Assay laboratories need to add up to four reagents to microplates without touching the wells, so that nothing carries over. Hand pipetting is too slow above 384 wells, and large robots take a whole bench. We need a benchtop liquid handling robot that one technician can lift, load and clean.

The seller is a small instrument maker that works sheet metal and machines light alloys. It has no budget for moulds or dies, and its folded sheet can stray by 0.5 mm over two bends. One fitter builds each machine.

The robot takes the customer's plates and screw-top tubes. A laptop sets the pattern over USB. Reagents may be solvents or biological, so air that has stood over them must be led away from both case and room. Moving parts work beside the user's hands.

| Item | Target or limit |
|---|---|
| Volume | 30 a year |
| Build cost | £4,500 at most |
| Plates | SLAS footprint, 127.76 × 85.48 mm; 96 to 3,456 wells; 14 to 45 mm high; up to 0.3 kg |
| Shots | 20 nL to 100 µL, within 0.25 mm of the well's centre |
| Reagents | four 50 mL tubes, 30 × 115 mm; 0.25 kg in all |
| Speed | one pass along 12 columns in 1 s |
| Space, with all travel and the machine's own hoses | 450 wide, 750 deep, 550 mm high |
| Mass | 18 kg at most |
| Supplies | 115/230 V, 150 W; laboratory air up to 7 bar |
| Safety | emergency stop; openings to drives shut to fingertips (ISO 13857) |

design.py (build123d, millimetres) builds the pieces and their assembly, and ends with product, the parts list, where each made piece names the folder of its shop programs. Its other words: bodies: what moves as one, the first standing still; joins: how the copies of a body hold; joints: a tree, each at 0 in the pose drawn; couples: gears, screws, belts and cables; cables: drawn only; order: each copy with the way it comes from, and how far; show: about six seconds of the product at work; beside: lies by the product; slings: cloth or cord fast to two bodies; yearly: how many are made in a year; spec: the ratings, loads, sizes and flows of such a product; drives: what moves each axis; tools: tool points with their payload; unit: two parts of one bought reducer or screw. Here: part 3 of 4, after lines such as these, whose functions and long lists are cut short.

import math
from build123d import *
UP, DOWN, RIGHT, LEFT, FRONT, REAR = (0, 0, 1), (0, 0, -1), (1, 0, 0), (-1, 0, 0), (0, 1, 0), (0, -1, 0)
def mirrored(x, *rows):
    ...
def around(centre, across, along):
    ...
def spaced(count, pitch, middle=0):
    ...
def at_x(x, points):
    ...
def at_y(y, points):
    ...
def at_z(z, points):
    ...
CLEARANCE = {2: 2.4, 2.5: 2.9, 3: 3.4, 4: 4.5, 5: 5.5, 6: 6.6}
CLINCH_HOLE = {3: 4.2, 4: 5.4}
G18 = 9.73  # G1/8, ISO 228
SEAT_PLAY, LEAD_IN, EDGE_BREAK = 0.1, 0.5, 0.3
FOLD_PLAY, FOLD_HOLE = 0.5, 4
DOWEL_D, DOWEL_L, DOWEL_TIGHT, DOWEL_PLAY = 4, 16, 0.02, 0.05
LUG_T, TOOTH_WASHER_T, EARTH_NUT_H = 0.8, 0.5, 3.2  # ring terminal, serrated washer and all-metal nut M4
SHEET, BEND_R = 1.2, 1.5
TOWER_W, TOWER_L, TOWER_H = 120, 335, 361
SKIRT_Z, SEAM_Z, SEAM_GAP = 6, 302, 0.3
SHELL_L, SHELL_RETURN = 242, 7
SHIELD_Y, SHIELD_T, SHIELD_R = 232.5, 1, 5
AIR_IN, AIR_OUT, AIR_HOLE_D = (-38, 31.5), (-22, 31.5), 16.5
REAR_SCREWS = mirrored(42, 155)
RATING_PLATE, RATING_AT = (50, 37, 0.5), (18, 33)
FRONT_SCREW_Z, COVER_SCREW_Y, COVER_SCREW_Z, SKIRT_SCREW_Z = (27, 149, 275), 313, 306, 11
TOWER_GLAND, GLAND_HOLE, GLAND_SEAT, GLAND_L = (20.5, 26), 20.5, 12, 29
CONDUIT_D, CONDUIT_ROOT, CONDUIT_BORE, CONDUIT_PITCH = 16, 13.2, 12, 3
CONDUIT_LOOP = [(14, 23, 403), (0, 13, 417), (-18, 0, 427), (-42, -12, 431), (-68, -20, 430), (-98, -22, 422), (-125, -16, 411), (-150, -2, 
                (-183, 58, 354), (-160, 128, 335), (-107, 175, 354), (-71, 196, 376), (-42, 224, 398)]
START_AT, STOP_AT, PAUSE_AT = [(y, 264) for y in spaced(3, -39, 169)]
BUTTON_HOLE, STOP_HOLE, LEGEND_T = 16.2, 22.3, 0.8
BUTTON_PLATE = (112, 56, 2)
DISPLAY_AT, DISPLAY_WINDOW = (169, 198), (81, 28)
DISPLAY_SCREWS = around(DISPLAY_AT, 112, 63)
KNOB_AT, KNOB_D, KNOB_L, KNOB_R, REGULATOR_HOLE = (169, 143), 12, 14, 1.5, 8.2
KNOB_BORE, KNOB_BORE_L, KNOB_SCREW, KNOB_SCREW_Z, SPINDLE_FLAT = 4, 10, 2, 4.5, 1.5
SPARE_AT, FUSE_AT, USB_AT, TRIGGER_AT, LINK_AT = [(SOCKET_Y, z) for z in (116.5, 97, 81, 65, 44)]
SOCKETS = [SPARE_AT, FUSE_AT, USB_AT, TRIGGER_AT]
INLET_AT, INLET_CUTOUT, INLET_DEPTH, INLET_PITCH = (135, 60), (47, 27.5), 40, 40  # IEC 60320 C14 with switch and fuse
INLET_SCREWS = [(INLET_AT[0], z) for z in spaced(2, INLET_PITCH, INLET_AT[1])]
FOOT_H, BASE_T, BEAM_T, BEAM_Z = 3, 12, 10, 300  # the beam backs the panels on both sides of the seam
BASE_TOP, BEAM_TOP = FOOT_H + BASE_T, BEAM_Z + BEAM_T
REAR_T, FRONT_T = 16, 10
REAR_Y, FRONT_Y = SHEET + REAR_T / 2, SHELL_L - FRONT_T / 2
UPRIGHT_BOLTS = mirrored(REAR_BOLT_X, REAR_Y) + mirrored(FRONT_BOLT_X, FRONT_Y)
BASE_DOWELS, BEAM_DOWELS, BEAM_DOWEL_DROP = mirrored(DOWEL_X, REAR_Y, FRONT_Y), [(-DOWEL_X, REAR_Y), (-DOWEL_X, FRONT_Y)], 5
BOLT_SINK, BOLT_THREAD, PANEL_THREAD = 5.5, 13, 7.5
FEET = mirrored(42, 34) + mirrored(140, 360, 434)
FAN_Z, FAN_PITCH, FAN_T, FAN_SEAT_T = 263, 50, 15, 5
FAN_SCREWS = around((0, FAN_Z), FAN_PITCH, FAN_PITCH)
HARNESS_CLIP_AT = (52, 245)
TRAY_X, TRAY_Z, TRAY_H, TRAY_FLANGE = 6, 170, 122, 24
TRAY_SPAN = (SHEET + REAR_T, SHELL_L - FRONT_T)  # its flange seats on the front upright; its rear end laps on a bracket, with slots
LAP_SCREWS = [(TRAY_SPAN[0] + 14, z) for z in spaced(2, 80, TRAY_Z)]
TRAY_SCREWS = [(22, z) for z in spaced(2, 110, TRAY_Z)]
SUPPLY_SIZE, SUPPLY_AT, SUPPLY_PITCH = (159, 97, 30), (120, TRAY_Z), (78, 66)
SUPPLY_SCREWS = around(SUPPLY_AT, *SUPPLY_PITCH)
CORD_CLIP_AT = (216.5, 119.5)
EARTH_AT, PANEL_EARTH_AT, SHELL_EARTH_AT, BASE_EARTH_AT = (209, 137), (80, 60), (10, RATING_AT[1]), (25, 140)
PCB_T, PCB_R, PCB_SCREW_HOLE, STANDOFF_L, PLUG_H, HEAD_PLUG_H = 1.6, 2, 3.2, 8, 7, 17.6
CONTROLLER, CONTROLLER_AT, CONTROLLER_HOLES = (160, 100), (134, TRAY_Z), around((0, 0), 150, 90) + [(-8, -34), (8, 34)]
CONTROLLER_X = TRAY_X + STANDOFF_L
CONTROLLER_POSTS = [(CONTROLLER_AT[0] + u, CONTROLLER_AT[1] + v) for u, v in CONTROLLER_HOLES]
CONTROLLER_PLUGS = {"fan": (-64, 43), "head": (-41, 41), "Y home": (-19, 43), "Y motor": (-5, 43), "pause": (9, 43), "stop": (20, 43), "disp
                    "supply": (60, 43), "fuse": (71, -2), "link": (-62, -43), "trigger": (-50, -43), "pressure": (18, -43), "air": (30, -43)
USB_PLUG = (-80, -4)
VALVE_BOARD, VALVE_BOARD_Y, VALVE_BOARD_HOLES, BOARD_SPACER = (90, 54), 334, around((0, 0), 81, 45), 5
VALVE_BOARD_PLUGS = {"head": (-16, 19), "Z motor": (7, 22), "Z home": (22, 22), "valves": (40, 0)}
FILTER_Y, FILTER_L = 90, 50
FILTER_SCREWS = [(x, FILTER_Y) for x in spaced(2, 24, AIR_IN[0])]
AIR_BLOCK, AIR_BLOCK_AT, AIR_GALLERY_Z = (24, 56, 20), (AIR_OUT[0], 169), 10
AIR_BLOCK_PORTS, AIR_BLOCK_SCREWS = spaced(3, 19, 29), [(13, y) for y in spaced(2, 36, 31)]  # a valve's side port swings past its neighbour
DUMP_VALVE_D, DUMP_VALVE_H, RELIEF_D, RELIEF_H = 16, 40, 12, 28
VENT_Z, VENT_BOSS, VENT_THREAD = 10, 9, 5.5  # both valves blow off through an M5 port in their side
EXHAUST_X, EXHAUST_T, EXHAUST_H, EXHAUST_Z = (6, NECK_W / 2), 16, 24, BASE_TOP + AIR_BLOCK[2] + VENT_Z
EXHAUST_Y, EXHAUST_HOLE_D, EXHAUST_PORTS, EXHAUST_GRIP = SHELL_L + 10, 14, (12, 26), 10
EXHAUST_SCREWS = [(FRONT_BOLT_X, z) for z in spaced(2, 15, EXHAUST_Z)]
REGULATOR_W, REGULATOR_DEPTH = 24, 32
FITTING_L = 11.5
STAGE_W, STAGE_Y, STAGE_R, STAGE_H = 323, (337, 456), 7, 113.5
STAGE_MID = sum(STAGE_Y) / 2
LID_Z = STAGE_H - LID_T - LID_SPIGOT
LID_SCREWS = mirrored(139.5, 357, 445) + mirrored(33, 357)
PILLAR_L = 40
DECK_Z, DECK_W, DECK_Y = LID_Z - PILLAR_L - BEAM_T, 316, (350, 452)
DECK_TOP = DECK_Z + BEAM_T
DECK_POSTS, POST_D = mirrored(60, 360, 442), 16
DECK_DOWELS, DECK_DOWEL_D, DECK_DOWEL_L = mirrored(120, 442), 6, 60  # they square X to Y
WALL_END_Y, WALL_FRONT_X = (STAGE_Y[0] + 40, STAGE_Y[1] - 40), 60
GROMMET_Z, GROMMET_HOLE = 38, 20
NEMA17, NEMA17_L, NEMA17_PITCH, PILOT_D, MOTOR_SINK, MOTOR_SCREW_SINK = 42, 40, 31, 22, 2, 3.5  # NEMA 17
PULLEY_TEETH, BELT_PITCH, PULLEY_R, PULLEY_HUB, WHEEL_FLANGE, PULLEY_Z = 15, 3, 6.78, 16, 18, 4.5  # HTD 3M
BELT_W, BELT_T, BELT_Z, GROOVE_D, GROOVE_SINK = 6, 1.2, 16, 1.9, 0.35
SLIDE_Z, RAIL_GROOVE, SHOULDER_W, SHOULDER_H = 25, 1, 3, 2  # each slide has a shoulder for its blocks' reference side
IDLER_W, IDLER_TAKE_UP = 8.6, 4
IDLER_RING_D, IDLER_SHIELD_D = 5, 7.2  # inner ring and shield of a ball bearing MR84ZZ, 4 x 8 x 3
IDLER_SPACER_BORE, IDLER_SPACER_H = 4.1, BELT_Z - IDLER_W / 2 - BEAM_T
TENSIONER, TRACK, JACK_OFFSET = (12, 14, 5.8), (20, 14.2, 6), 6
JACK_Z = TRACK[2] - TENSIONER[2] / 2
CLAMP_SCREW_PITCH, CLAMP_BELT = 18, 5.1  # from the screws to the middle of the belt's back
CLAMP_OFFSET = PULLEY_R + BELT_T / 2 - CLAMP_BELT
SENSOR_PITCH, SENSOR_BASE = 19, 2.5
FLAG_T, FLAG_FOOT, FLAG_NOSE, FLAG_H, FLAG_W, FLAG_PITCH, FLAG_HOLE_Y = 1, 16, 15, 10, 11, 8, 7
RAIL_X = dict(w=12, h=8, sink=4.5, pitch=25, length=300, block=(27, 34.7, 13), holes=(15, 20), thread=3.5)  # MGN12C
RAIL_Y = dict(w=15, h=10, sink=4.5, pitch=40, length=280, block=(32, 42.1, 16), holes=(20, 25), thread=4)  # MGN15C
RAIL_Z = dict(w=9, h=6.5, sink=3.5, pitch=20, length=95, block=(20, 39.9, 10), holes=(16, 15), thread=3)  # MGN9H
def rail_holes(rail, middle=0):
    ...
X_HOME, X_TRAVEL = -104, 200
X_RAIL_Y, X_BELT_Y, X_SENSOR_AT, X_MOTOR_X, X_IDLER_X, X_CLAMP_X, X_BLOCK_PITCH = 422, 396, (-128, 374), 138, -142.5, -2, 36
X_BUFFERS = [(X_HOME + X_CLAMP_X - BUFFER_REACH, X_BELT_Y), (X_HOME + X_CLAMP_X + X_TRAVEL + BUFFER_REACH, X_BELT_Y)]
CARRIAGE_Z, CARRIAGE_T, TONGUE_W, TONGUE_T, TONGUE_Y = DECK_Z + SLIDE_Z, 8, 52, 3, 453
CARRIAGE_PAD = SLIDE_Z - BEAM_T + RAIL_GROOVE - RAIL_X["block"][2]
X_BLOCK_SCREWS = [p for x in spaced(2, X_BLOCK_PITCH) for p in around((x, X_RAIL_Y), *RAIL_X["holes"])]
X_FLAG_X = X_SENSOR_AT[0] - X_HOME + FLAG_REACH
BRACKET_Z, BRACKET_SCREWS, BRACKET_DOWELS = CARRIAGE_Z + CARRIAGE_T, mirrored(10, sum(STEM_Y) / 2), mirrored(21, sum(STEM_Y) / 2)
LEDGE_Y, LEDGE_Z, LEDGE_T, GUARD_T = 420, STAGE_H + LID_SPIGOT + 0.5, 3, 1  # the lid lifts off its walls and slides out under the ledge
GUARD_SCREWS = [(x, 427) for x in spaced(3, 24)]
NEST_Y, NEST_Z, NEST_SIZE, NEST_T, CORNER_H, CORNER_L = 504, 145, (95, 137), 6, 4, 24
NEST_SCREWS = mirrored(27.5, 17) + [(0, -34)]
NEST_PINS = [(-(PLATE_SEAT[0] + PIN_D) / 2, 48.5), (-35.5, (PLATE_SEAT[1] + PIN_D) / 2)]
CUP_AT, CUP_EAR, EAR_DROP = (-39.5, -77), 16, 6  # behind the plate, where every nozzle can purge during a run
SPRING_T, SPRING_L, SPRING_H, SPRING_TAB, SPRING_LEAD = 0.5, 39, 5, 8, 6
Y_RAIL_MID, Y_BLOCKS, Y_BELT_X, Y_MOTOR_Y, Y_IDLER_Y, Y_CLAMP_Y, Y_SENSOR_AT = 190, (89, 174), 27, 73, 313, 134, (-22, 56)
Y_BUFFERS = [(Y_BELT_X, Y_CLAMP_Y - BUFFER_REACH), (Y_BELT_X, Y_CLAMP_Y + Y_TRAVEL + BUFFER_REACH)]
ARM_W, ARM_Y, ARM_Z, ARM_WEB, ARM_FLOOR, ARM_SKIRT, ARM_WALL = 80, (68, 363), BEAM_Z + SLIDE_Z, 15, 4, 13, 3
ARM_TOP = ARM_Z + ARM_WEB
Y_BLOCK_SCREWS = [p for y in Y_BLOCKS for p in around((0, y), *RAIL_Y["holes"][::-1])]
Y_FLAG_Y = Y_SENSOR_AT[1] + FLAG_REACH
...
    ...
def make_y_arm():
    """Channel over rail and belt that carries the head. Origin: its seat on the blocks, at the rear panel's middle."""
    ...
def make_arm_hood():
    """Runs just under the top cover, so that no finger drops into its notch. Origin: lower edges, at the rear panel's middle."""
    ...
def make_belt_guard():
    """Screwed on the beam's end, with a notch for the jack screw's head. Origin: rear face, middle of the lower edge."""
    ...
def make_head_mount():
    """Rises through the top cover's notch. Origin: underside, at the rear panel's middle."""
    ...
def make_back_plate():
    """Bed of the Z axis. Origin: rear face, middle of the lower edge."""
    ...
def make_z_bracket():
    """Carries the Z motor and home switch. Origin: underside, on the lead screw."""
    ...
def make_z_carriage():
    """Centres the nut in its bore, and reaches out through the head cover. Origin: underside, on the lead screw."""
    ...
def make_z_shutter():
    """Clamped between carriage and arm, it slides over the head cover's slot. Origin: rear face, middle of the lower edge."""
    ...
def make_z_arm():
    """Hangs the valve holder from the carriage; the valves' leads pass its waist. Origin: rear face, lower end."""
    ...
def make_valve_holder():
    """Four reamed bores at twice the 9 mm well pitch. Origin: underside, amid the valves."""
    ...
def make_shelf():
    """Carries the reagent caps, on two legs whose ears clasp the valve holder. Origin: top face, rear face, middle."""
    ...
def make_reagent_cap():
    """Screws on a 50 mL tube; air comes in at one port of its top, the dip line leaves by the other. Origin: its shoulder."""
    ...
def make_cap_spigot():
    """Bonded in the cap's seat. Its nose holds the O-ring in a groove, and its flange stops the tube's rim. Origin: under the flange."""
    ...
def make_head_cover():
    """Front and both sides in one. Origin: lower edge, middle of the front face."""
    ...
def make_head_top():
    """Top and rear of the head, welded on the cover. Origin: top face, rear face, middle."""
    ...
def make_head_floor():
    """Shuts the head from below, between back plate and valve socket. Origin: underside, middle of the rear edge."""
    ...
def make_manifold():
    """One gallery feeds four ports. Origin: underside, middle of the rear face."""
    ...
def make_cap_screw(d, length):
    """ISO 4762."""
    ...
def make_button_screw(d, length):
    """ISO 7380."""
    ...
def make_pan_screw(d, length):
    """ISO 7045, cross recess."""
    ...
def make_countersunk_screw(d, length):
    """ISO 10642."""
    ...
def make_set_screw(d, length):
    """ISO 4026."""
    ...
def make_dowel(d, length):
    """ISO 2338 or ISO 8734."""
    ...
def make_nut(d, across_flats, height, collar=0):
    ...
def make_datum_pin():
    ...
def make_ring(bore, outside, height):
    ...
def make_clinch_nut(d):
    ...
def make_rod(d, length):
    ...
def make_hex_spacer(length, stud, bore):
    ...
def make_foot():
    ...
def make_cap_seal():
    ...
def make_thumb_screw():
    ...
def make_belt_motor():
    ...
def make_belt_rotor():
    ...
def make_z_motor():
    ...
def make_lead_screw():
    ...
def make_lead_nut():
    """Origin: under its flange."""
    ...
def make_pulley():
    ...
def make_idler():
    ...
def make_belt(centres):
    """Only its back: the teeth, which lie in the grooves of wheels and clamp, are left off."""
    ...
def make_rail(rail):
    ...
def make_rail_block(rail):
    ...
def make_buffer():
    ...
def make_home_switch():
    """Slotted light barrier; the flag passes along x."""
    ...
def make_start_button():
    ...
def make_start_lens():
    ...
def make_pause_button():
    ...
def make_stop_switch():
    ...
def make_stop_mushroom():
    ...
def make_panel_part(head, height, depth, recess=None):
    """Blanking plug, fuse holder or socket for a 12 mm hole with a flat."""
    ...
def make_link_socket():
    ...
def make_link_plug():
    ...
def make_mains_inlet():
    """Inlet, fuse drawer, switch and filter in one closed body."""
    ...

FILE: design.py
def make_display_board():
    """Origin: the panel's inner face."""
    posts = [(y - DISPLAY_AT[0], z - DISPLAY_AT[1]) for y, z in DISPLAY_SCREWS]
    with BuildPart() as display:
        block(span(120), span(71), (-9.6, -8))
        block(span(40), span(20), (-14, -9.6))
        with Locations(*posts):
            Cylinder(3, 8, align=BELOW)
        holes(at_z(0, posts), UP, 3, 8)
    return display.part


def make_display_glass():
    with BuildPart() as glass:
        block(span(DISPLAY_WINDOW[0] + 8), span(DISPLAY_WINDOW[1] + 8), (-8, 0))
    return glass.part


def make_power_supply():
    length, width, height = SUPPLY_SIZE
    with BuildPart() as supply:
        block(span(length), span(width), (0, height))
        block((-length / 2, 14 - length / 2), span(width - 4), (22, height), Mode.SUBTRACT)
        slots([(x, y) for x in spaced(12, 10, 7) for y in spaced(2, 44)], 34, 3, 90, Plane.XY.offset(height), 1)
        holes(at_z(0, around((0, 0), *SUPPLY_PITCH)), DOWN, 3, 5.5)
    return supply.part


def make_fan():
    with BuildPart() as fan:
        extrude(rounded(span(60), span(60), 4), FAN_T)
        disc(57, 0, FAN_T, Mode.SUBTRACT)
        disc(26, 0, FAN_T - 1)
        ribs(4, 21, 2.5, 8.5, 0, 2)
        with Locations((0, 0, 8)):
            with PolarLocations(19.5, 7):
                Box(15, 13, 0.8, rotation=(40, 0, 0))
        holes(at_z(0, around((0, 0), FAN_PITCH, FAN_PITCH)), DOWN, 4.4, FAN_T)
    return fan.part


def make_gland():
    with BuildPart() as gland:
        turned([(6.5, -9), (10, -9), (10, 0), (12.5, 0), (12.5, 8), (14.5, 8), (14.5, GLAND_L, 5), (9, GLAND_L), (CONDUIT_D / 2, GLAND_L - 4), (CONDUIT_D / 2, GLAND_SEAT), (6.5, GLAND_SEAT)])
        hexagon(27, 0, 7)
        ribs(12, 14.5, 3, 0.7, 9, 22)
        disc(CONDUIT_D + 1, *span(0.8, GLAND_SEAT + 1.5 * CONDUIT_PITCH))  # its claws lie in the conduit's second groove
        disc(CONDUIT_D - 1.4, GLAND_SEAT, GLAND_L, Mode.SUBTRACT)
        disc(13, 0, GLAND_SEAT, Mode.SUBTRACT)
    return gland.part


def headings(points, first, last):
    """The directions of a free curve through points."""
    points = [Vector(p) for p in points]
    return [Vector(first)] + [((b - a).normalized() + (c - b).normalized()).normalized() for a, b, c in zip(points, points[1:], points[2:])] + [Vector(last)]


def conduit_path():
    """From the seat of the tower's gland round to that of the head's."""
    seats, mouths = [[(gland * Pos(0, 0, z)).position for gland in GLANDS] for z in (GLAND_SEAT, GLAND_L - 4)]
    points = [mouths[0], *map(Vector, CONDUIT_LOOP), mouths[1]]
    marks = list(zip(points, headings(points, UP, FRONT)))
    with BuildLine() as path:
        Line(seats[0], mouths[0])
        for (a, go), (b, come) in zip(marks, marks[1:]):
            Bezier(a, a + go * (b - a).length / 3, b - come * (b - a).length / 3, b)
        Line(mouths[1], seats[1])
    return path.wire()


def make_conduit():
    path = conduit_path()
    count = round(path.length / CONDUIT_PITCH)
    rib = ((0.27, CONDUIT_D), (0.35, CONDUIT_ROOT), (0.65, CONDUIT_ROOT), (0.73, CONDUIT_D))
    outside = [(0, CONDUIT_D)] + [((k + share) / count, d) for k in range(count) for share, d in rib] + [(1, CONDUIT_D)]
    inside = [(k / 80, CONDUIT_BORE) for k in range(81)]
    skins = []
    for rows in (outside, inside):
        rings, across = [], Vector(RIGHT)
        for share, d in rows:
            way = path % share
            across -= way * across.dot(way)
            rings.append(Wire.make_circle(d / 2, Plane(path @ share, across, way)))
        skins.append((rings, Shell.make_loft(rings, ruled=True).faces()))
    (outer, ribs_skin), (inner, bore_skin) = skins
    with BuildPart() as conduit:
        add(Solid(Shell([*ribs_skin, *bore_skin, *[Face(outer[k], [inner[k]]) for k in (0, -1)]])))
    return conduit.part


GROMMET_SPAN = (TOWER_L - SHIELD_T, STAGE_Y[0] + SHEET)


def make_grommet():
    r, half = GROMMET_HOLE / 2, (GROMMET_SPAN[1] - GROMMET_SPAN[0]) / 2
    with BuildPart() as grommet:
        turned([(7.5, -half - 2), (r + 2, -half - 2, 1), (r + 2, -half), (r, -half), (r, half), (r + 2, half), (r + 2, half + 2, 1), (7.5, half + 2)])
    return grommet.part


def make_valve_socket():
    """Origin: its seat under the back plate, between its screws."""
    rear, front = -BACK_T / 2, SOCKET_FRONT - BACK_Y - BACK_T / 2
    with BuildPart() as socket:
        block(span(4 * SOCKET_PITCH + 2), (rear, front), (-SOCKET_H, 0))
        extrude(rounded(span(2 * SOCKET_SCREW_X + 8), span(BACK_T), 2), -3)
        holes(at_z(0, mirrored(SOCKET_SCREW_X, 0)), UP, CLEARANCE[3], 3)
        holes([(x, (rear + front) / 2, -SOCKET_H) for x in spaced(4, SOCKET_PITCH)], DOWN, 5, 1)
    return socket.part


# ================================================================ Bought air and liquid parts

def make_fitting():
    with BuildPart() as fitting:
        turned([(0, -4), (2.5, -4), (2.5, 0), (4.8, 0), (4.8, 7), (3.8, 9.5), (0, 9.5)])
        hexagon(10, 0.5, 6)
        disc(2.5, -4, 9.5, Mode.SUBTRACT)
        disc(5.6, 6.5, 9.5, Mode.SUBTRACT)
    return fitting.part


def make_fitting_collar():
    with BuildPart() as collar:
        turned([(2.05, 6.5), (2.8, 6.5), (2.8, 10.3), (4.8, 10.3), (4.8, FITTING_L), (2.05, FITTING_L)])
    return collar.part


def make_air_port():
    with BuildPart() as port:
        turned([(1.25, -4), (2.5, -4), (2.5, 0), (5.8, 0), (5.8, 8), (4, 8), (4, 5.5), (4.6, 5.5), (4.6, 4), (1.25, 4)])
    return port.part


def make_port_collar():
    with BuildPart() as collar:
        turned([(3.05, 4), (4.6, 4), (4.6, 5.5), (4, 5.5), (4, 8.5), (5.5, 8.5), (5.5, 10, 0.5), (3.05, 10)])
    return collar.part


def make_elbow_stud():
    with BuildPart() as stud:
        disc(G18, -6, 0)
        hexagon(11, 0, 10)
        disc(6, -6, 10, Mode.SUBTRACT)
        disc(7, 6, 7.5, Mode.SUBTRACT)
    return stud.part


def make_elbow():
    """Swivels in its stud; the mouth points along x."""
    bend = 19.5
    with BuildPart() as elbow:
        disc(6, 6, 10)
        disc(7, 6, 7.5)
        turned([(0, 10), (5.5, 10), (5.5, 11.5), (4.4, 11.5), (4.4, bend + 4.8, 3), (0, bend + 4.8)])
        with Locations(place((0, 0, bend), RIGHT)):
            Cylinder(4, 9, align=ABOVE)
        with Locations(place((8, 0, bend), RIGHT)):
            Cylinder(5.5, 13, align=ABOVE)
        holes([(21, 0, bend)], RIGHT, 6, 12)
        holes([(21, 0, bend)], RIGHT, 3.5, 22)
        disc(4, 6, bend + 1, Mode.SUBTRACT)
    return elbow.part


def make_air_filter():
    height = AIR_IN[1] - BASE_TOP
    with BuildPart() as body:
        block(span(32), span(12), (0, 3))
        block(span(10), span(12), (0, height))
        with Locations(place((0, 0, height), FRONT)):
            Cylinder(8, FILTER_L - 16)
            Cylinder(5, FILTER_L)
            Cylinder(2.05, FILTER_L, mode=Mode.SUBTRACT)
        holes([(x - AIR_IN[0], 0, 0) for x, y in FILTER_SCREWS], DOWN, CLEARANCE[3], 3)
    return body.part


def make_regulator():
    """Origin: the panel's inner face. Air enters from below and leaves to the front."""
    with BuildPart() as regulator:
        extrude(rounded(span(REGULATOR_W), span(REGULATOR_W), 3), -REGULATOR_DEPTH)
        disc(8, 0, SHEET + 3)
        disc(KNOB_BORE - 0.04, 0, SHEET + 13)
        block(span(KNOB_BORE), (-KNOB_BORE, -SPINDLE_FLAT), (SHEET + 5, SHEET + 13), Mode.SUBTRACT)
        holes([(0, -REGULATOR_W / 2, -20.5)], REAR, 4.1, REGULATOR_W / 2 + 2)
        holes([(-REGULATOR_W / 2, 0, -20.5)], LEFT, 4.1, REGULATOR_W / 2 + 2)
    return regulator.part


def air_stem(d, height):
    """A valve's or sensor's body on an M5 stud."""
    disc(5, -4, 0)
    hexagon(10, 0, 5)
    turned([(0, 5), (d / 2, 5), (d / 2, height, 1), (0, height)])
    disc(2, -4, 4, Mode.SUBTRACT)


def vent_port():
    """An M5 port that looks along x; the seat between it and the stud is not drawn."""
    with Locations(place((0, 0, VENT_Z), RIGHT)):
        Cylinder(4.5, VENT_BOSS, align=ABOVE)
    holes([(VENT_BOSS, 0, VENT_Z)], RIGHT, 5, VENT_THREAD)


def make_transducer():
    with BuildPart() as transducer:
        air_stem(11, 28)
    return transducer.part


def make_relief_valve():
    """Its bonnet is closed, and it blows off through the port."""
    with BuildPart() as valve:
        air_stem(RELIEF_D, RELIEF_H)
        vent_port()
    return valve.part


def make_dump_valve():
    """Air enters at the top and leaves by the stud. Without current it shuts the top, and vents the stud through the port in its side."""
    with BuildPart() as valve:
        air_stem(DUMP_VALVE_D, DUMP_VALVE_H)
        vent_port()
        disc(2, -4, DUMP_VALVE_H, Mode.SUBTRACT)
        holes([(0, 0, DUMP_VALVE_H)], UP, 5, VENT_THREAD)
    return valve.part


def make_microvalve():
    """Solenoid valve with its nozzle. Origin: its shoulder on the holder."""
    tip, r = NOZZLE_Z - HOLDER_Z - HOLDER_H, VALVE_BORE / 2 - 0.02
    with BuildPart() as valve:
        turned([(0.25, tip), (0.7, tip), (1.5, tip + 3), (1.5, 1 - HOLDER_H), (r - LEAD_IN, 1 - HOLDER_H), (r, 1.5 - HOLDER_H), (r, 0), (4.5, 0), (4.5, VALVE_HEAD), (0.25, VALVE_HEAD)])
        liquid_port((0, 0, VALVE_HEAD), UP)
    return valve.part


def make_line_nut():
    """With its ferrule. Origin: the port's mouth."""
    bore, r, tip = LINE_D / 2, PORT_D / 2, 1.5 - PORT_THREAD
    with BuildPart() as nut:
        turned([(bore, -PORT_DEPTH), (2.2, -PORT_DEPTH), (2.2, tip), (r, tip), (r, 0.5), (4.3, 0.5), (4.3, VALVE_NUT, 1), (bore, VALVE_NUT)])
        ribs(12, 4.3, 0.7, 0.3, 0.5, VALVE_NUT, Mode.SUBTRACT)
    return nut.part


def make_port_nut():
    """Headless, with its ferrule; a slotted key tightens it from above. Origin: the port's mouth."""
    bore, r, tip = LINE_D / 2, PORT_D / 2, 1.5 - PORT_THREAD
    with BuildPart() as nut:
        turned([(bore, -PORT_DEPTH), (2.2, -PORT_DEPTH), (2.2, tip), (r, tip), (r, 0), (bore, 0)])
        block(span(PORT_D), span(1), (-1.2, 0), Mode.SUBTRACT)
    return nut.part


def make_reagent_tube():
    """Origin: its rim."""
    r, waist, (first, last) = TUBE_NECK / 2, TUBE_NECK / 2 - 0.7, NECK_THREAD
    with BuildPart() as tube:
        turned([(r - TUBE_WALL, 0), (r, 0), (r, -20), (waist, 17 - TUBE_L), (2.5, -TUBE_L), (0, -TUBE_L), (0, TUBE_WALL - TUBE_L), (2, TUBE_WALL - TUBE_L),
                (waist - TUBE_WALL, 17.3 - TUBE_L), (r - TUBE_WALL, -20)])
        neck_thread(TUBE_NECK - 0.4, NECK_CREST, NECK_TIP, -last, (last - first) // NECK_PITCH, Mode.ADD)
    return tube.part


def make_bottle_cap():
    r = BOTTLE_CAP_D / 2 - 0.6
    with BuildPart() as cap:
        turned([(22.5, 0), (r, 0), (r, BOTTLE_CAP_H, 1.5), (0, BOTTLE_CAP_H), (0, BOTTLE_CAP_H - 3), (22.5, BOTTLE_CAP_H - 3)])
        ribs(24, r, 2.4, 0.6, 2, BOTTLE_CAP_H - 2)
        neck_thread(46, 42, 1, 5, 3, Mode.ADD, pitch=4)
        hexagon(12, BOTTLE_CAP_H, BOTTLE_CAP_H + 5)
        disc(11, BOTTLE_CAP_H, BOTTLE_CAP_H + 9)
        disc(6.1, BOTTLE_CAP_H - 3, BOTTLE_CAP_H + 9, Mode.SUBTRACT)
        holes(at_z(BOTTLE_CAP_H, around((0, 0), 16, 16)), UP, 2.6, 3)
    return cap.part


def make_tube_clip(screw, bore, width):
    """Nylon P-clip; its loop lies along +x."""
    reach = screw + bore / 2 + 1.5
    with BuildPart() as clip:
        block((-screw - 0.5, reach), span(width), (0, 1.2))
        with Locations(place((reach, 0, bore / 2 + 1.2), FRONT)):
            Cylinder(bore / 2 + 1.2, width)
            Cylinder(bore / 2, width, mode=Mode.SUBTRACT)
        holes([(0, 0, 0)], DOWN, CLEARANCE[screw], 1.2)
    return clip.part


# ================================================================ Places

LEFT_FACE, RIGHT_FACE = -TOWER_W / 2, TOWER_W / 2
BACK_FACE, HOLDER_TOP, CAP_TOP = BACK_Y + BACK_T, HOLDER_Z + HOLDER_H, SHELF_Z + CAP_H
X_DRIVE, Y_DRIVE = Pos(0, 0, DECK_Z) * X_BED, Pos(0, 0, BEAM_Z) * Y_BED
MOTORS = [X_DRIVE * Pos(X_MOTOR_X, 0), Y_DRIVE * Pos(-Y_MOTOR_Y, 0)]
IDLERS = [X_DRIVE * Pos(X_IDLER_X, 0), Y_DRIVE * Pos(-Y_IDLER_Y, 0)]
JACKS = [drive * place((end, JACK_OFFSET, JACK_Z), LEFT) for drive, end in ((X_DRIVE, -DECK_W / 2), (Y_DRIVE, -BEAM_END))]
CLAMPS = [X_DRIVE * Pos(X_HOME + X_CLAMP_X, CLAMP_OFFSET, SLIDE_Z), Y_DRIVE * Pos(-Y_CLAMP_Y, CLAMP_OFFSET, SLIDE_Z)]
FLAGS = [Pos(X_HOME + X_FLAG_X, X_SENSOR_AT[1], CARRIAGE_Z), place((Y_SENSOR_AT[0], Y_FLAG_Y, ARM_Z), UP, FRONT), place((Z_CARRIAGE_W / 2, Z_SCREW_Y, Z_FLAG_Z), LEFT, DOWN)]
SENSORS = [Pos(*X_SENSOR_AT, DECK_TOP), place((*Y_SENSOR_AT, BEAM_TOP), UP, FRONT), place((Z_SENSOR_X, Z_SCREW_Y, Z_BRACKET_Z), DOWN, RIGHT)]
X_RAIL = Pos(0, X_RAIL_Y, DECK_TOP - RAIL_GROOVE)
Y_RAIL = place((0, Y_RAIL_MID, BEAM_TOP - RAIL_GROOVE), UP, FRONT)
Z_RAIL = place((0, BACK_FACE - RAIL_GROOVE, Z_RAIL_MID), FRONT, UP)
Z_MOTOR = place((0, Z_SCREW_Y, Z_BRACKET_Z + Z_BRACKET_T), DOWN, RIGHT)
NEST = Pos(X_HOME, NEST_Y, NEST_Z)
CAPS = [Pos(x, CAP_Y, SHELF_Z) * Rot(0, 0, turn) for x, turn in zip(CAPS_X, CAP_TURNS)]
CONTROLLER_PLACE = place((CONTROLLER_X, *CONTROLLER_AT), RIGHT, FRONT)
VALVE_BOARD_PLACE = Pos(0, VALVE_BOARD_Y, MOUNT_TOP + BOARD_SPACER)
EARTH_STUDS = [place((TRAY_X + SHEET, *EARTH_AT), LEFT, FRONT), place((RIGHT_FACE, *PANEL_EARTH_AT), LEFT, FRONT), place(at_y(0, [SHELL_EARTH_AT])[0], FRONT, UP)]
# On the main earth bolt the inlet's lug has a nut of its own; the lugs for tray and shell lie on that nut's flat face, under a second.
# Every earth nut is all metal, and has a serrated washer under it.
INLET_LUG = Pos(*BASE_EARTH_AT, BASE_TOP + TOOTH_WASHER_T)
BOND_LUGS = [INLET_LUG * Pos(0, 0, TOOTH_WASHER_T + EARTH_NUT_H + k * LUG_T) for k in (1, 2)]
STUD_LUGS = [stud * Pos(0, 0, SHEET + TOOTH_WASHER_T) for stud in EARTH_STUDS]
SUPPLY_LUG = STUD_LUGS[0] * Pos(0, 0, LUG_T)
EARTH_LOCKS = [where * Pos(0, 0, LUG_T) for where in (SUPPLY_LUG, *STUD_LUGS[1:], INLET_LUG, BOND_LUGS[-1])]
TRAY_SEATS = ([place(p, way) for y, way in ((TRAY_SPAN[0] + SHEET, FRONT), (TRAY_SPAN[1] - SHEET, REAR)) for p in at_y(y, TRAY_SCREWS)]
              + [place(p, RIGHT) for p in at_x(TRAY_X + SHEET, LAP_SCREWS)])
# The head cable is clipped in the tower and in the head, and the mains cord beside the supply's terminals
CLIPS = [place(at_y(SHEET + REAR_T, [HARNESS_CLIP_AT])[0], FRONT, LEFT), Pos(HEAD_CLIP_X, BACK_Y + BACK_T / 2, BACK_Z[1]), place((TRAY_X, *CORD_CLIP_AT), LEFT, FRONT)]
AIR_BLOCK_PLACE = Pos(*AIR_BLOCK_AT, BASE_TOP)
AIR_TOP_PORTS = [AIR_BLOCK_PLACE * Pos(0, y, AIR_BLOCK[2]) for y in AIR_BLOCK_PORTS]
FITTINGS = ([place((x, MANIFOLD_Y + MANIFOLD[1], HEAD_TOP + MANIFOLD[2] / 2), FRONT) for x in MANIFOLD_PORTS] + [cap * Pos(0, CAP_AIR, CAP_H) for cap in CAPS]
            + [place((x, SHEET + REAR_T, z), FRONT) for x, z in (AIR_IN, AIR_OUT)] + [AIR_TOP_PORTS[2] * Pos(0, 0, DUMP_VALVE_H), AIR_BLOCK_PLACE * place((0, 0, AIR_GALLERY_Z), REAR)]
            + [AIR_TOP_PORTS[k] * place((VENT_BOSS, 0, VENT_Z), RIGHT) for k in (2, 1)] + [place((x, SHELL_L, EXHAUST_Z), REAR) for x in EXHAUST_PORTS])
AIR_PORTS = [place((x, SHEET, z), REAR) for x, z in (AIR_IN, AIR_OUT)] + [place((EXHAUST_X[1], EXHAUST_Y, EXHAUST_Z), RIGHT)]
ELBOW = place((MANIFOLD[0] / 2, MANIFOLD_Y + GALLERY_Y, HEAD_TOP + MANIFOLD[2] / 2), RIGHT, FRONT) * Rot(0, 0, ELBOW_RISE)
GLANDS = [Pos(*TOWER_GLAND, TOWER_H), place((HEAD_GLAND[0], HEAD_Y[0], HEAD_GLAND[1]), REAR, RIGHT)]
BOTTLE_CAP = Pos(*BOTTLE_CAP_AT, BOTTLE_CAP_D / 2) * Rot(0, 0, -BOTTLE_CAP_TURN) * place((0, 0, 0), FRONT, RIGHT)


def on_left(point, out=0):
    return place((LEFT_FACE - out, *point), LEFT, REAR)


def on_right(point, out=0):
    return place((RIGHT_FACE + out, *point), RIGHT, FRONT)


def behind(where, thickness):
    """Where a nut sits behind a panel."""
    return where * place((0, 0, -thickness), DOWN, RIGHT)


def shifted(points, x=0, y=0):
    return [(u + x, v + y) for u, v in points]


PANEL_SCREWS = ([on_left(p, 1.2 * (p == SKIRT_SCREWS[-1])) for p in SKIRT_SCREWS + FRONT_SCREWS] + [on_right(p) for p in SKIRT_SCREWS + FRONT_SCREWS + SIDE_SCREWS]
                + [side((COVER_SCREW_Y, COVER_SCREW_Z)) for side in (on_left, on_right)])
WALL_SCREWS = ([place((side * STAGE_W / 2, y, SKIRT_SCREW_Z), way) for side, way in ((-1, LEFT), (1, RIGHT)) for y in WALL_END_Y]
               + [place(p, FRONT) for p in at_y(STAGE_Y[1], mirrored(WALL_FRONT_X, SKIRT_SCREW_Z))])


if __name__ == "__main__":
    m3x8, m3x10, m3x16, m4x12, m4x16, m5x16 = [make_cap_screw(*size) for size in ((3, 8), (3, 10), (3, 16), (4, 12), (4, 16), (5, 16))]
    button_m3x4, button_m3x6, button_m3x8, button_m3x10, button_m4x20, button_m6x12 = [make_button_screw(*size) for size in ((3, 4), (3, 6), (3, 8), (3, 10), (4, 20), (6, 12))]
    countersunk_m3x12, grub_m3x6, tooth_washer, lug = make_countersunk_screw(3, 12), make_set_screw(3, 6), make_ring(4.3, 8, TOOTH_WASHER_T), make_ring(4.3, 9, LUG_T)
    dowel, foot, post, fitting, collar = make_dowel(DOWEL_D, DOWEL_L), make_foot(), make_deck_post(), make_fitting(), make_fitting_collar()
    cheek, cap, tube, valve, line_nut, thumb_screw = make_cover_cheek(), make_reagent_cap(), make_reagent_tube(), make_microvalve(), make_line_nut(), make_thumb_screw()
    assembly = Compound(children=[
        Pos(0, 0, FOOT_H) * make_base(),  # Base-1
        *[Pos(x, y, FOOT_H) * foot for x, y in FEET],  # Foot
        *[Pos(x, y, BASE_TOP - DOWEL_L / 2) * dowel for x, y in BASE_DOWELS],  # Dowel
        *[Pos(x, y, BEAM_Z - BEAM_DOWEL_DROP) * dowel for x, y in BEAM_DOWELS],  # Dowel
        *[Pos(x, y, DECK_TOP - 2 - DECK_DOWEL_L) * make_dowel(DECK_DOWEL_D, DECK_DOWEL_L) for x, y in DECK_DOWELS],  # Deck dowel
        Pos(0, REAR_Y, BASE_TOP) * make_rear_upright(),  # Rear upright-1
        Pos(0, FRONT_Y, BASE_TOP) * make_front_upright(),  # Front upright-1
        *[Pos(x, y, BASE_TOP) * post for x, y in DECK_POSTS],  # Deck post
        *[place(p, DOWN) * m5x16 for p in at_z(FOOT_H + BOLT_SINK, UPRIGHT_BOLTS + DECK_POSTS)],  # Frame screw
        *[Pos(p) * m5x16 for p in at_z(DECK_TOP - BOLT_SINK, DECK_POSTS) + at_z(BEAM_TOP - BOLT_SINK, UPRIGHT_BOLTS)],  # Frame screw
        Pos(0, 0, BEAM_Z) * make_y_beam(),  # Y beam-1
        Pos(0, 0, DECK_Z) * make_x_deck(),  # X deck-1

        Pos(TRAY_X, 0, TRAY_Z) * make_tray(),  # Tray-1
        Pos(TRAY_X, TRAY_SPAN[0], TRAY_Z) * make_tray_bracket(),  # Tray bracket-1
        *[place(p, LEFT) * make_clinch_nut(4) for p in at_x(TRAY_X - SHEET, LAP_SCREWS)],  # Bracket nut
        *[where * Pos(0, 0, TOOTH_WASHER_T) * m4x12 for where in TRAY_SEATS],  # Tray screw
        *[place(p, RIGHT) * make_ring(3, CLINCH_HOLE[3], STANDOFF_L) for p in at_x(TRAY_X, CONTROLLER_POSTS)],  # Standoff
        *[where * make_rod(4, 12) for where in EARTH_STUDS],  # Earth stud
        place((*BASE_EARTH_AT, FOOT_H + BOLT_SINK), DOWN) * make_cap_screw(4, 25),  # Earth bolt-1
        *[where * tooth_washer for where in [seat * Pos(0, 0, -TOOTH_WASHER_T) for seat in STUD_LUGS + [INLET_LUG]] + TRAY_SEATS],  # Tooth washer
        *[where * tooth_washer for where in EARTH_LOCKS],  # Tooth washer
        *[where * lug for where in STUD_LUGS + [SUPPLY_LUG, INLET_LUG] + BOND_LUGS],  # Earth lug
        *[where * Pos(0, 0, TOOTH_WASHER_T) * make_nut(4, 7, EARTH_NUT_H) for where in EARTH_LOCKS],  # Earth nut
        *[where * make_tube_clip(3, 6, 9) for where in CLIPS],  # Harness clip
        *[where * Pos(0, 0, 1.2) * button_m3x8 for where in CLIPS],  # Clip screw
        place((TRAY_X + SHEET, *CORD_CLIP_AT), RIGHT) * make_clinch_nut(3),  # Clip nut-1
        place((TRAY_X, *SUPPLY_AT), LEFT, REAR) * make_power_supply(),  # Power supply-1
        *[place(p, RIGHT) * button_m3x6 for p in at_x(TRAY_X + SHEET, SUPPLY_SCREWS)],  # Supply screw
        CONTROLLER_PLACE * make_controller_board(),  # Controller board-1
        *[CONTROLLER_PLACE * Pos(p) * button_m3x6 for p in at_z(PCB_T, CONTROLLER_HOLES)],  # Board screw
        place((0, SHEET + REAR_T, FAN_Z), FRONT, RIGHT) * make_fan(),  # Fan-1
        *[place(p, FRONT) * button_m4x20 for p in at_y(SHEET + REAR_T + FAN_T, FAN_SCREWS)],  # Fan screw
        Pos(AIR_IN[0], FILTER_Y, BASE_TOP) * make_air_filter(),  # Air filter-1
        *[Pos(p) * m3x10 for p in at_z(BASE_TOP + 3, FILTER_SCREWS)],  # Filter screw

        AIR_BLOCK_PLACE * make_air_block(),  # Air block-1
        *[Pos(p) * m3x16 for p in at_z(BASE_TOP + 10, BASE_AIR_SCREWS)],  # Air block screw
        AIR_TOP_PORTS[0] * make_transducer(),  # Pressure transducer-1
        AIR_TOP_PORTS[1] * make_relief_valve(),  # Relief valve-1
        AIR_TOP_PORTS[2] * make_dump_valve(),  # Dump valve-1
        Pos(0, SHELL_L, EXHAUST_Z) * make_exhaust_block(),  # Exhaust block-1
        *[place(p, FRONT) * m3x16 for p in at_y(SHELL_L + EXHAUST_GRIP, EXHAUST_SCREWS)],  # Exhaust block screw
        *[where * fitting for where in FITTINGS],  # Fitting
        *[where * collar for where in FITTINGS],  # Fitting collar
        *[where * make_air_port() for where in AIR_PORTS],  # Air port
        *[where * make_port_collar() for where in AIR_PORTS],  # Port collar

        Pos(0, 0, SKIRT_Z) * make_tower_shell(),  # Tower shell-1
        Pos(RIGHT_FACE, 0, SKIRT_Z) * make_side_panel(),  # Side panel-1
        Pos(0, TOWER_L, SKIRT_Z) * make_front_shield(),  # Front shield-1
        Pos(0, 0, SEAM_Z) * make_top_cover(),  # Top cover-1
        Pos(0, 0, SEAM_Z) * make_cover_end(),  # Cover end-1
        Pos(0, SHEET, COVER_SCREW_Z) * make_cover_lug(),  # Cover lug-1
        place((0, 2 * SHEET, COVER_SCREW_Z), FRONT) * make_clinch_nut(4),  # Cover nut-1
        *[Pos(0, TOWER_L - SHEET / 2, SEAM_Z) * Rot(0, 0, turn) * cheek for turn in (0, 180)],  # Cover cheek
        *[where * button_m3x8 for where in PANEL_SCREWS],  # Panel screw
        *[place((x, -1.2 * (x < 0), z), REAR) * button_m6x12 for x, z in REAR_SCREWS],  # Rear screw
        place((0, 0, COVER_SCREW_Z), REAR) * make_pan_screw(4, 6),  # Cover screw-1
        place(at_y(0, REAR_SCREWS)[0], REAR, RIGHT) * make_tube_clip(6, 7, 12),  # Rear clip-1
        place((LEFT_FACE, *SKIRT_SCREWS[-1]), LEFT, UP) * make_tube_clip(3, 6, 9),  # Side clip-1
        place((RATING_AT[0], 0, RATING_AT[1]), REAR, RIGHT) * make_rating_plate(),  # Rating plate-1
        *[where * make_gland() for where in GLANDS],  # Conduit gland
        *[behind(where, t) * make_nut(20, 25, 5) for where, t in zip(GLANDS, (SHEET, HEAD_SHEET))],  # Gland nut
        Pos(0, 0, 0) * make_conduit(),  # Conduit-1

        on_left(START_AT) * make_start_button(),  # Start button-1
        on_left(START_AT, 7) * make_start_lens(),  # Start lens-1
        on_left(PAUSE_AT) * make_pause_button(),  # Pause button-1
        behind(on_left(STOP_AT), SHEET) * make_button_plate(),  # Button plate-1
        *[behind(on_left(p), SHEET + BUTTON_PLATE[2]) * make_nut(16, 19, 3) for p in (START_AT, PAUSE_AT)],  # Button nut
        behind(on_right(LINK_AT), SHEET) * make_nut(16, 19, 3),  # Button nut-3
        on_left(STOP_AT) * make_ring(STOP_HOLE, 42, LEGEND_T),  # Stop legend-1
        on_left(STOP_AT, LEGEND_T) * make_stop_switch(),  # Emergency stop-1
        on_left(STOP_AT, LEGEND_T) * make_stop_mushroom(),  # Stop mushroom-1
        behind(on_left(STOP_AT), SHEET + BUTTON_PLATE[2]) * make_nut(22, 26, 4),  # Stop nut-1
        on_left(DISPLAY_AT, -SHEET) * make_display_board(),  # Display board-1
        on_left(DISPLAY_AT, -SHEET) * make_display_glass(),  # Display-1
        *[on_left(p) * button_m3x8 for p in DISPLAY_SCREWS],  # Display screw
        on_left(KNOB_AT, -SHEET) * make_regulator(),  # Regulator-1
        on_left(KNOB_AT) * make_nut(8, 10, 2),  # Regulator nut-1
        on_left(KNOB_AT, 3.5) * Rot(0, 0, -90) * make_pressure_knob(),  # Pressure knob-1
        on_left(KNOB_AT, 3.5) * Rot(0, 0, -90) * place((SPINDLE_FLAT + 4, 0, KNOB_SCREW_Z), RIGHT) * make_set_screw(KNOB_SCREW, 4),  # Knob screw-1
        on_right(SPARE_AT) * make_panel_part(16, 6, 9),  # Blanking plug-1
        on_right(FUSE_AT) * make_panel_part(16, 10, 32, (1.2, 10, 1.2)),  # Fuse holder-1
        on_right(USB_AT) * make_panel_part(14.5, 6.5, 20, (7.5, 3, 6)),  # USB socket-1
        on_right(TRIGGER_AT) * make_panel_part(14.5, 5.5, 16, (5, 5, 6)),  # Trigger socket-1
        *[behind(on_right(p), SHEET) * make_ring(12, 15, 3) for p in SOCKETS],  # Socket nut
        on_right(LINK_AT) * make_link_socket(),  # Link socket-1
        on_right(LINK_AT) * make_link_plug(),  # Link plug-1
        on_right(LINK_AT, 8) * make_ring(15, 16.4, 10),  # Plug sleeve-1
        on_right(INLET_AT) * make_mains_inlet(),  # Mains inlet-1
        *[on_right(p, 3) * button_m3x10 for p in INLET_SCREWS],  # Inlet screw
        *[behind(on_right(p), SHEET) * make_nut(3, 5.5, 2.4, 1.6) for p in INLET_SCREWS],  # Inlet nut

        Pos(0, STAGE_Y[0], SKIRT_Z) * make_stage_rear_wall(),  # Stage rear wall-1
        Pos(0, STAGE_Y[1], SKIRT_Z) * make_stage_front_wall(),  # Stage front wall-1
        *[where * button_m3x8 for where in WALL_SCREWS],  # Wall screw
        place((0, sum(GROMMET_SPAN) / 2, GROMMET_Z), FRONT) * make_grommet(),  # Grommet-1
        *[Pos(p) * make_hex_spacer(PILLAR_L, 6, 8) for p in at_z(DECK_TOP, LID_SCREWS)],  # Lid pillar
        Pos(0, STAGE_MID, LID_Z) * make_stage_lid(),  # Stage lid-1
        *[Pos(p) * countersunk_m3x12 for p in at_z(STAGE_H, LID_SCREWS)],  # Lid screw

        *[where * Pos(0, 0, MOTOR_SINK) * make_belt_motor() for where in MOTORS],  # Belt motor
        *[where * Pos(0, 0, MOTOR_SINK) * make_belt_rotor() for where in MOTORS],  # Belt rotor
        *[where * Pos(p) * m3x8 for where in MOTORS for p in at_z(BEAM_T - MOTOR_SCREW_SINK, around((0, 0), NEMA17_PITCH, NEMA17_PITCH))],  # Motor screw
        *[where * Pos(0, 0, PULLEY_Z) * make_pulley() for where in MOTORS],  # Pulley
        *[where * place((PULLEY_HUB / 2, 0, PULLEY_Z + 3.5), RIGHT) * grub_m3x6 for where in MOTORS],  # Pulley screw
        *[where * Pos(0, 0, BEAM_T) * make_idler_spacer() for where in IDLERS],  # Idler spacer
        *[where * place((0, 0, BELT_Z + IDLER_W / 2 + IDLER_SPACER_H), DOWN) * make_idler_spacer() for where in IDLERS],  # Idler spacer
        *[where * Pos(0, 0, BEAM_T + IDLER_SPACER_H) * make_ring(4, IDLER_RING_D, IDLER_W) for where in IDLERS],  # Idler bearing
        *[where * Pos(0, 0, BEAM_T + IDLER_SPACER_H) * make_idler() for where in IDLERS],  # Idler
        *[where * Pos(0, 0, BELT_Z + IDLER_W / 2 + IDLER_SPACER_H) * make_button_screw(4, 25) for where in IDLERS],  # Idler screw
        *[where * Pos(0, 0, TRACK[2]) * make_tensioner() for where in IDLERS],  # Tensioner
        *[where * make_button_screw(3, 20) for where in JACKS],  # Jack screw
        X_DRIVE * Pos((X_MOTOR_X + X_IDLER_X) / 2, 0, BELT_Z) * make_belt(X_MOTOR_X - X_IDLER_X),  # X belt-1
        Y_DRIVE * Pos(-(Y_MOTOR_Y + Y_IDLER_Y) / 2, 0, BELT_Z) * make_belt(Y_IDLER_Y - Y_MOTOR_Y),  # Y belt-1
        *[where * make_belt_clamp() for where in CLAMPS],  # Belt clamp
        *[where * Pos(x, 0, CLAMP_GRIP) * m3x10 for where in CLAMPS for x in spaced(2, CLAMP_SCREW_PITCH)],  # Clamp screw
        *[Pos(p) * make_buffer() for p in at_z(DECK_TOP, X_BUFFERS) + at_z(BEAM_TOP, Y_BUFFERS)],  # Buffer
        *[place(p, FRONT) * make_buffer() for p in at_y(BACK_FACE, Z_BUFFERS)],  # Buffer
        *[where * make_home_switch() for where in SENSORS],  # Home switch
        *[where * Pos(0, y, SENSOR_BASE) * button_m3x8 for where in SENSORS for y in spaced(2, SENSOR_PITCH)],  # Switch screw
        *[where * make_home_flag() for where in FLAGS],  # Home flag
        *[where * place((x, FLAG_HOLE_Y, -FLAG_T), DOWN) * button_m3x6 for where in FLAGS for x in spaced(2, FLAG_PITCH)],  # Flag screw

        X_RAIL * make_rail(RAIL_X),  # X rail-1
        *[X_RAIL * Pos(x, 0) * make_rail_block(RAIL_X) for x in spaced(2, X_BLOCK_PITCH, X_HOME)],  # X block
        *[X_RAIL * Pos(x, 0, RAIL_X["h"] - RAIL_X["sink"]) * m3x10 for x in rail_holes(RAIL_X)],  # X rail screw
        Pos(X_HOME, 0, CARRIAGE_Z) * make_x_carriage(),  # X carriage-1
        *[Pos(p) * m3x10 for p in at_z(CARRIAGE_Z - CARRIAGE_PAD + BLOCK_GRIP, shifted(X_BLOCK_SCREWS, X_HOME))],  # X block screw
        Pos(X_HOME, 0, BRACKET_Z) * make_nest_bracket(),  # Nest bracket-1
        *[Pos(p) * dowel for p in at_z(BRACKET_Z - TONGUE_T, shifted(BRACKET_DOWELS, X_HOME))],  # Dowel
        *[place(p, DOWN) * m4x12 for p in at_z(BRACKET_Z - TONGUE_T, shifted(BRACKET_SCREWS, X_HOME))],  # Bracket screw
        Pos(X_HOME, 0, LEDGE_Z + LEDGE_T) * make_drip_guard(),  # Drip guard-1
        *[Pos(p) * button_m3x4 for p in at_z(LEDGE_Z + LEDGE_T + GUARD_T, shifted(GUARD_SCREWS, X_HOME))],  # Guard screw
        NEST * make_nest(),  # Nest-1
        *[NEST * Pos(p) * countersunk_m3x12 for p in at_z(NEST_T, NEST_SCREWS)],  # Nest screw
        *[NEST * Pos(p) * make_datum_pin() for p in at_z(0, NEST_PINS)],  # Datum pin
        *[NEST * where * make_plate_spring() for where in SPRING_PLACES],  # Plate spring
        *[NEST * where * Pos(0, 0, SPRING_T) * make_pan_screw(2, 4) for where in SPRING_SCREWS],  # Spring screw
        NEST * Pos(*CUP_AT, NEST_T) * make_waste_cup(),  # Waste cup-1

        Y_RAIL * make_rail(RAIL_Y),  # Y rail-1
        *[Y_RAIL * Pos(y - Y_RAIL_MID, 0) * make_rail_block(RAIL_Y) for y in Y_BLOCKS],  # Y block
        *[Y_RAIL * Pos(x, 0, RAIL_Y["h"] - RAIL_Y["sink"]) * m3x10 for x in rail_holes(RAIL_Y)],  # Y rail screw
        Pos(0, 0, ARM_Z) * make_y_arm(),  # Y arm-1
        *[Pos(p) * m3x10 for p in at_z(ARM_Z + BLOCK_GRIP, Y_BLOCK_SCREWS)],  # Y block screw
        Pos(0, 0, HOOD_Z) * make_arm_hood(),  # Arm hood-1
        *[place(p, way) * button_m3x8 for side, way in ((-1, LEFT), (1, RIGHT)) for p in at_x(side * (ARM_W / 2 + FOLD_PLAY + HOOD_T), HOOD_SCREWS)],  # Hood screw
        Pos(0, BEAM_END, BELT_GUARD_Z[0]) * make_belt_guard(),  # Belt guard-1
        *[place(p, FRONT) * button_m3x8 for p in at_y(BEAM_END + BELT_GUARD_T, BELT_GUARD_SCREWS)],  # Belt guard screw
        *[place(p, DOWN) * dowel for p in at_z(ARM_TOP + MOUNT_FLOOR, MOUNT_DOWELS)],  # Dowel
        Pos(0, 0, ARM_TOP) * make_head_mount(),  # Head mount-1
        *[Pos(p) * m4x12 for p in at_z(ARM_TOP + MOUNT_FLOOR, MOUNT_SCREWS)],  # Mount screw
        *[VALVE_BOARD_PLACE * Pos(p) * make_hex_spacer(BOARD_SPACER, 4, 4) for p in at_z(-BOARD_SPACER, VALVE_BOARD_HOLES)],  # Board spacer
        VALVE_BOARD_PLACE * make_valve_board(),  # Valve board-1
        *[VALVE_BOARD_PLACE * Pos(p) * make_button_screw(3, 5) for p in at_z(PCB_T, VALVE_BOARD_HOLES)],  # Valve board screw
        *[place(p, REAR) * dowel for p in at_y(BACK_FACE, BACK_DOWELS)],  # Dowel
        Pos(0, BACK_Y, BACK_Z[0]) * make_back_plate(),  # Back plate-1
        *[place(p, FRONT) * m4x16 for p in at_y(BACK_FACE, BACK_SCREWS)],  # Back plate screw
        Pos(0, BACK_Y, SOCKET_Z) * make_head_floor(),  # Head floor-1
        Pos(0, BACK_Y + BACK_T / 2, SOCKET_Z) * make_valve_socket(),  # Valve socket-1
        *[place(p, DOWN) * button_m3x10 for p in at_z(SOCKET_Z - 3, mirrored(SOCKET_SCREW_X, BACK_Y + BACK_T / 2))],  # Socket screw
        Pos(0, HEAD_Y[1], HEAD_LEG_Z) * make_head_cover(),  # Head cover-1
        Pos(0, HEAD_Y[0], HEAD_TOP) * make_head_top(),  # Head top-1
        *[place(p, way) * button_m3x8 for side, way in ((-1, LEFT), (1, RIGHT)) for p in at_x(side * HEAD_W / 2, HEAD_SCREWS)],  # Head screw
        *[place(p, DOWN) * make_clinch_nut(3) for p in at_z(HEAD_TOP - HEAD_SHEET, shifted(MANIFOLD_SCREWS, 0, MANIFOLD_Y))],  # Manifold nut
        Pos(0, MANIFOLD_Y, HEAD_TOP) * make_manifold(),  # Manifold-1
        *[Pos(p) * m3x16 for p in at_z(HEAD_TOP + MANIFOLD[2] - MANIFOLD_SINK, shifted(MANIFOLD_SCREWS, 0, MANIFOLD_Y))],  # Manifold screw
        ELBOW * make_elbow_stud(),  # Elbow stud-1
        ELBOW * make_elbow(),  # Inlet elbow-1

        Z_RAIL * make_rail(RAIL_Z),  # Z rail-1
        Z_RAIL * Pos(Z_BLOCK_Z - Z_RAIL_MID, 0) * make_rail_block(RAIL_Z),  # Z block-1
        *[Z_RAIL * Pos(x, 0, RAIL_Z["h"] - RAIL_Z["sink"]) * m3x8 for x in rail_holes(RAIL_Z)],  # Z rail screw
        Pos(0, Z_SCREW_Y, Z_BRACKET_Z) * make_z_bracket(),  # Z bracket-1
        *[place(p, REAR) * m4x16 for p in at_y(BACK_Y, Z_BRACKET_SCREWS)],  # Z bracket screw
        Z_MOTOR * make_z_motor(),  # Z motor-1
        Z_MOTOR * make_lead_screw(),  # Lead screw-1
        *[Z_MOTOR * Pos(p) * make_cap_screw(2.5, 10) for p in at_z(Z_BRACKET_T, around((0, 0), NEMA11_PITCH, NEMA11_PITCH))],  # Z motor screw
        Pos(0, Z_SCREW_Y, Z_CARRIAGE_Z[1]) * make_lead_nut(),  # Lead nut-1
        *[Pos(p) * m3x8 for p in at_z(Z_CARRIAGE_Z[1] + LEAD_NUT_FLANGE, NUT_SCREWS)],  # Nut screw
        Pos(0, Z_SCREW_Y, Z_CARRIAGE_Z[0]) * make_z_carriage(),  # Z carriage-1
        *[place(p, FRONT) * m3x10 for p in at_y(Z_CARRIAGE_Y[0] + Z_BLOCK_GRIP, Z_BLOCK_SCREWS)],  # Z block screw
        *[place(p, REAR) * dowel for p in at_y(Z_CARRIAGE_Y[1] + DOWEL_L / 2, Z_ARM_DOWELS)],  # Dowel
        Pos(0, Z_CARRIAGE_Y[1], SHUTTER_Z[0]) * make_z_shutter(),  # Z shutter-1
        Pos(0, Z_ARM_Y, HOLDER_Z) * make_z_arm(),  # Z arm-1
        *[place(p, FRONT) * m4x16 for p in at_y(Z_ARM_Y + Z_ARM_T, Z_ARM_SCREWS)],  # Z arm screw
        Pos(0, VALVE_Y, HOLDER_Z) * make_valve_holder(),  # Valve holder-1
        *[place(p, REAR) * m4x16 for p in at_y(Z_ARM_Y, HOLDER_SCREWS)],  # Holder screw
        *[Pos(x, VALVE_Y, HOLDER_TOP) * valve for x in VALVES_X],  # Microvalve

        *[Pos(x, VALVE_Y, HOLDER_TOP + VALVE_HEAD) * line_nut for x in VALVES_X],  # Line nut
        *[where * Pos(0, -CAP_LINE, CAP_H) * make_port_nut() for where in CAPS],  # Port nut
        *[place((x, VALVE_Y + VALVE_BORE / 2 - 0.02 + 6, HOLDER_GRUB_Z), FRONT) * grub_m3x6 for x in VALVES_X],  # Valve screw
        Pos(0, SHELF_Y, SHELF_Z) * make_shelf(),  # Shelf-1
        *[place(p, way) * thumb_screw for side, way in ((-1, LEFT), (1, RIGHT)) for p in at_x(side * (HOLDER_W / 2 + FOLD_PLAY + SHELF_T), THUMB_SCREWS)],  # Thumb screw
        *[where * cap for where in CAPS],  # Reagent cap
        *[where * Pos(0, 0, RIM_Z) * make_cap_spigot() for where in CAPS],  # Cap spigot
        *[where * Pos(0, 0, RIM_Z - SPIGOT_LAND - SEAL_GROOVE_W / 2) * make_cap_seal() for where in CAPS],  # Cap seal
        *[where * Pos(0, 0, RIM_Z) * tube for where in CAPS],  # Reagent tube
        BOTTLE_CAP * make_bottle_cap(),  # Bottle cap-1
    ])


# ================================================================ Cables and tubes

def spot(where, x=0, y=0, z=0):
    return tuple((where * Pos(x, y, z)).position)


def stations(body, d, corners):
    """Straight runs through corners, joined by bends of 3.2 diameters."""
    points = [Vector(c) for c in corners]
    ways = [(b - a).normalized() for a, b in zip(points, points[1:])]
    route = [(points[0], ways[0])]
    for corner, come, go in zip(points[1:], ways, ways[1:]):
        lead_in = 3.2 * d * math.tan(math.radians(come.get_angle(go)) / 2)
        route += [(corner - come * lead_in, come), (corner + go * lead_in, go)]
    return [[body, tuple(p), tuple(way)] for p, way in route + [(points[-1], ways[-1])]]


def lead(d, finish, body, *corners):
    return {"d": d, "finish": finish, "through": stations(body, d, corners)}


def flowing(marks, first, last):
    """A free curve through marks (body, point) that starts along first and ends along last."""
    return [[body, tuple(p), tuple(way)] for (body, p), way in zip(marks, headings([p for body, p in marks], first, last))]


def hose(d, finish, marks, first, last):
    return {"d": d, "finish": finish, "through": flowing(marks, first, last)}


def on(body, *points):
    return [(body, p) for p in points]


def from_controller(plug, out, height=PLUG_H):
    """The keyed plug of that name, and the corner at which its lead turns."""
    top = spot(CONTROLLER_PLACE, *CONTROLLER_PLUGS[plug], PCB_T + height)
    return [top, (out, *top[1:])]


def from_valve_board(plug, up, height=PLUG_H):
    top = spot(VALVE_BOARD_PLACE, *VALVE_BOARD_PLUGS[plug], PCB_T + height)
    return [top, (*top[:2], up)]


def plug_y(plug):
    return CONTROLLER_AT[0] + CONTROLLER_PLUGS[plug][0]


def lug_tail(where, x, y):
    """Where a lead leaves a ring terminal, to the side (x, y)."""
    return spot(where, 4.5 * x, 4.5 * y, LUG_T / 2)


def fitting_mouth(k):
    return spot(FITTINGS[k], z=FITTING_L - 3)


BLACK, GREY, GREEN, RED_TUBE, BLUE_TUBE = "black rubber", "grey plastic", "green plastic", "#d8202c plastic", "#3a78c8 plastic"
SUPPLY_END, INLET_END, AIR_X = SUPPLY_AT[0] + SUPPLY_SIZE[0] / 2, RIGHT_FACE - INLET_DEPTH, AIR_IN[0]
CONDUIT = on("frame", spot(GLANDS[0], z=GLAND_L - 4), *CONDUIT_LOOP[:10]) + on("head", *CONDUIT_LOOP[10:], spot(GLANDS[1], z=GLAND_L - 4))
RED_LINES = [((-37, 384, 461), (-63, 446, 438), (-83, 469, 398)), ((-14, 386, 464), (-19, 448, 461), (-26, 476, 410)),
             ((6, 386, 465), (13, 448, 463), (25, 476, 410)), ((29, 384, 461), (61, 448, 433), (78, 474, 392))]
TOWER_CLIP, HEAD_CLIP, CORD_CLIP = [spot(where, 7.5, 0, 4.2) for where in CLIPS]
USB_TIP, TRUNK_Z = spot(CONTROLLER_PLACE, *USB_PLUG, PCB_T + 5), CONTROLLER_AT[1] + CONTROLLER_PLUGS["head"][1]
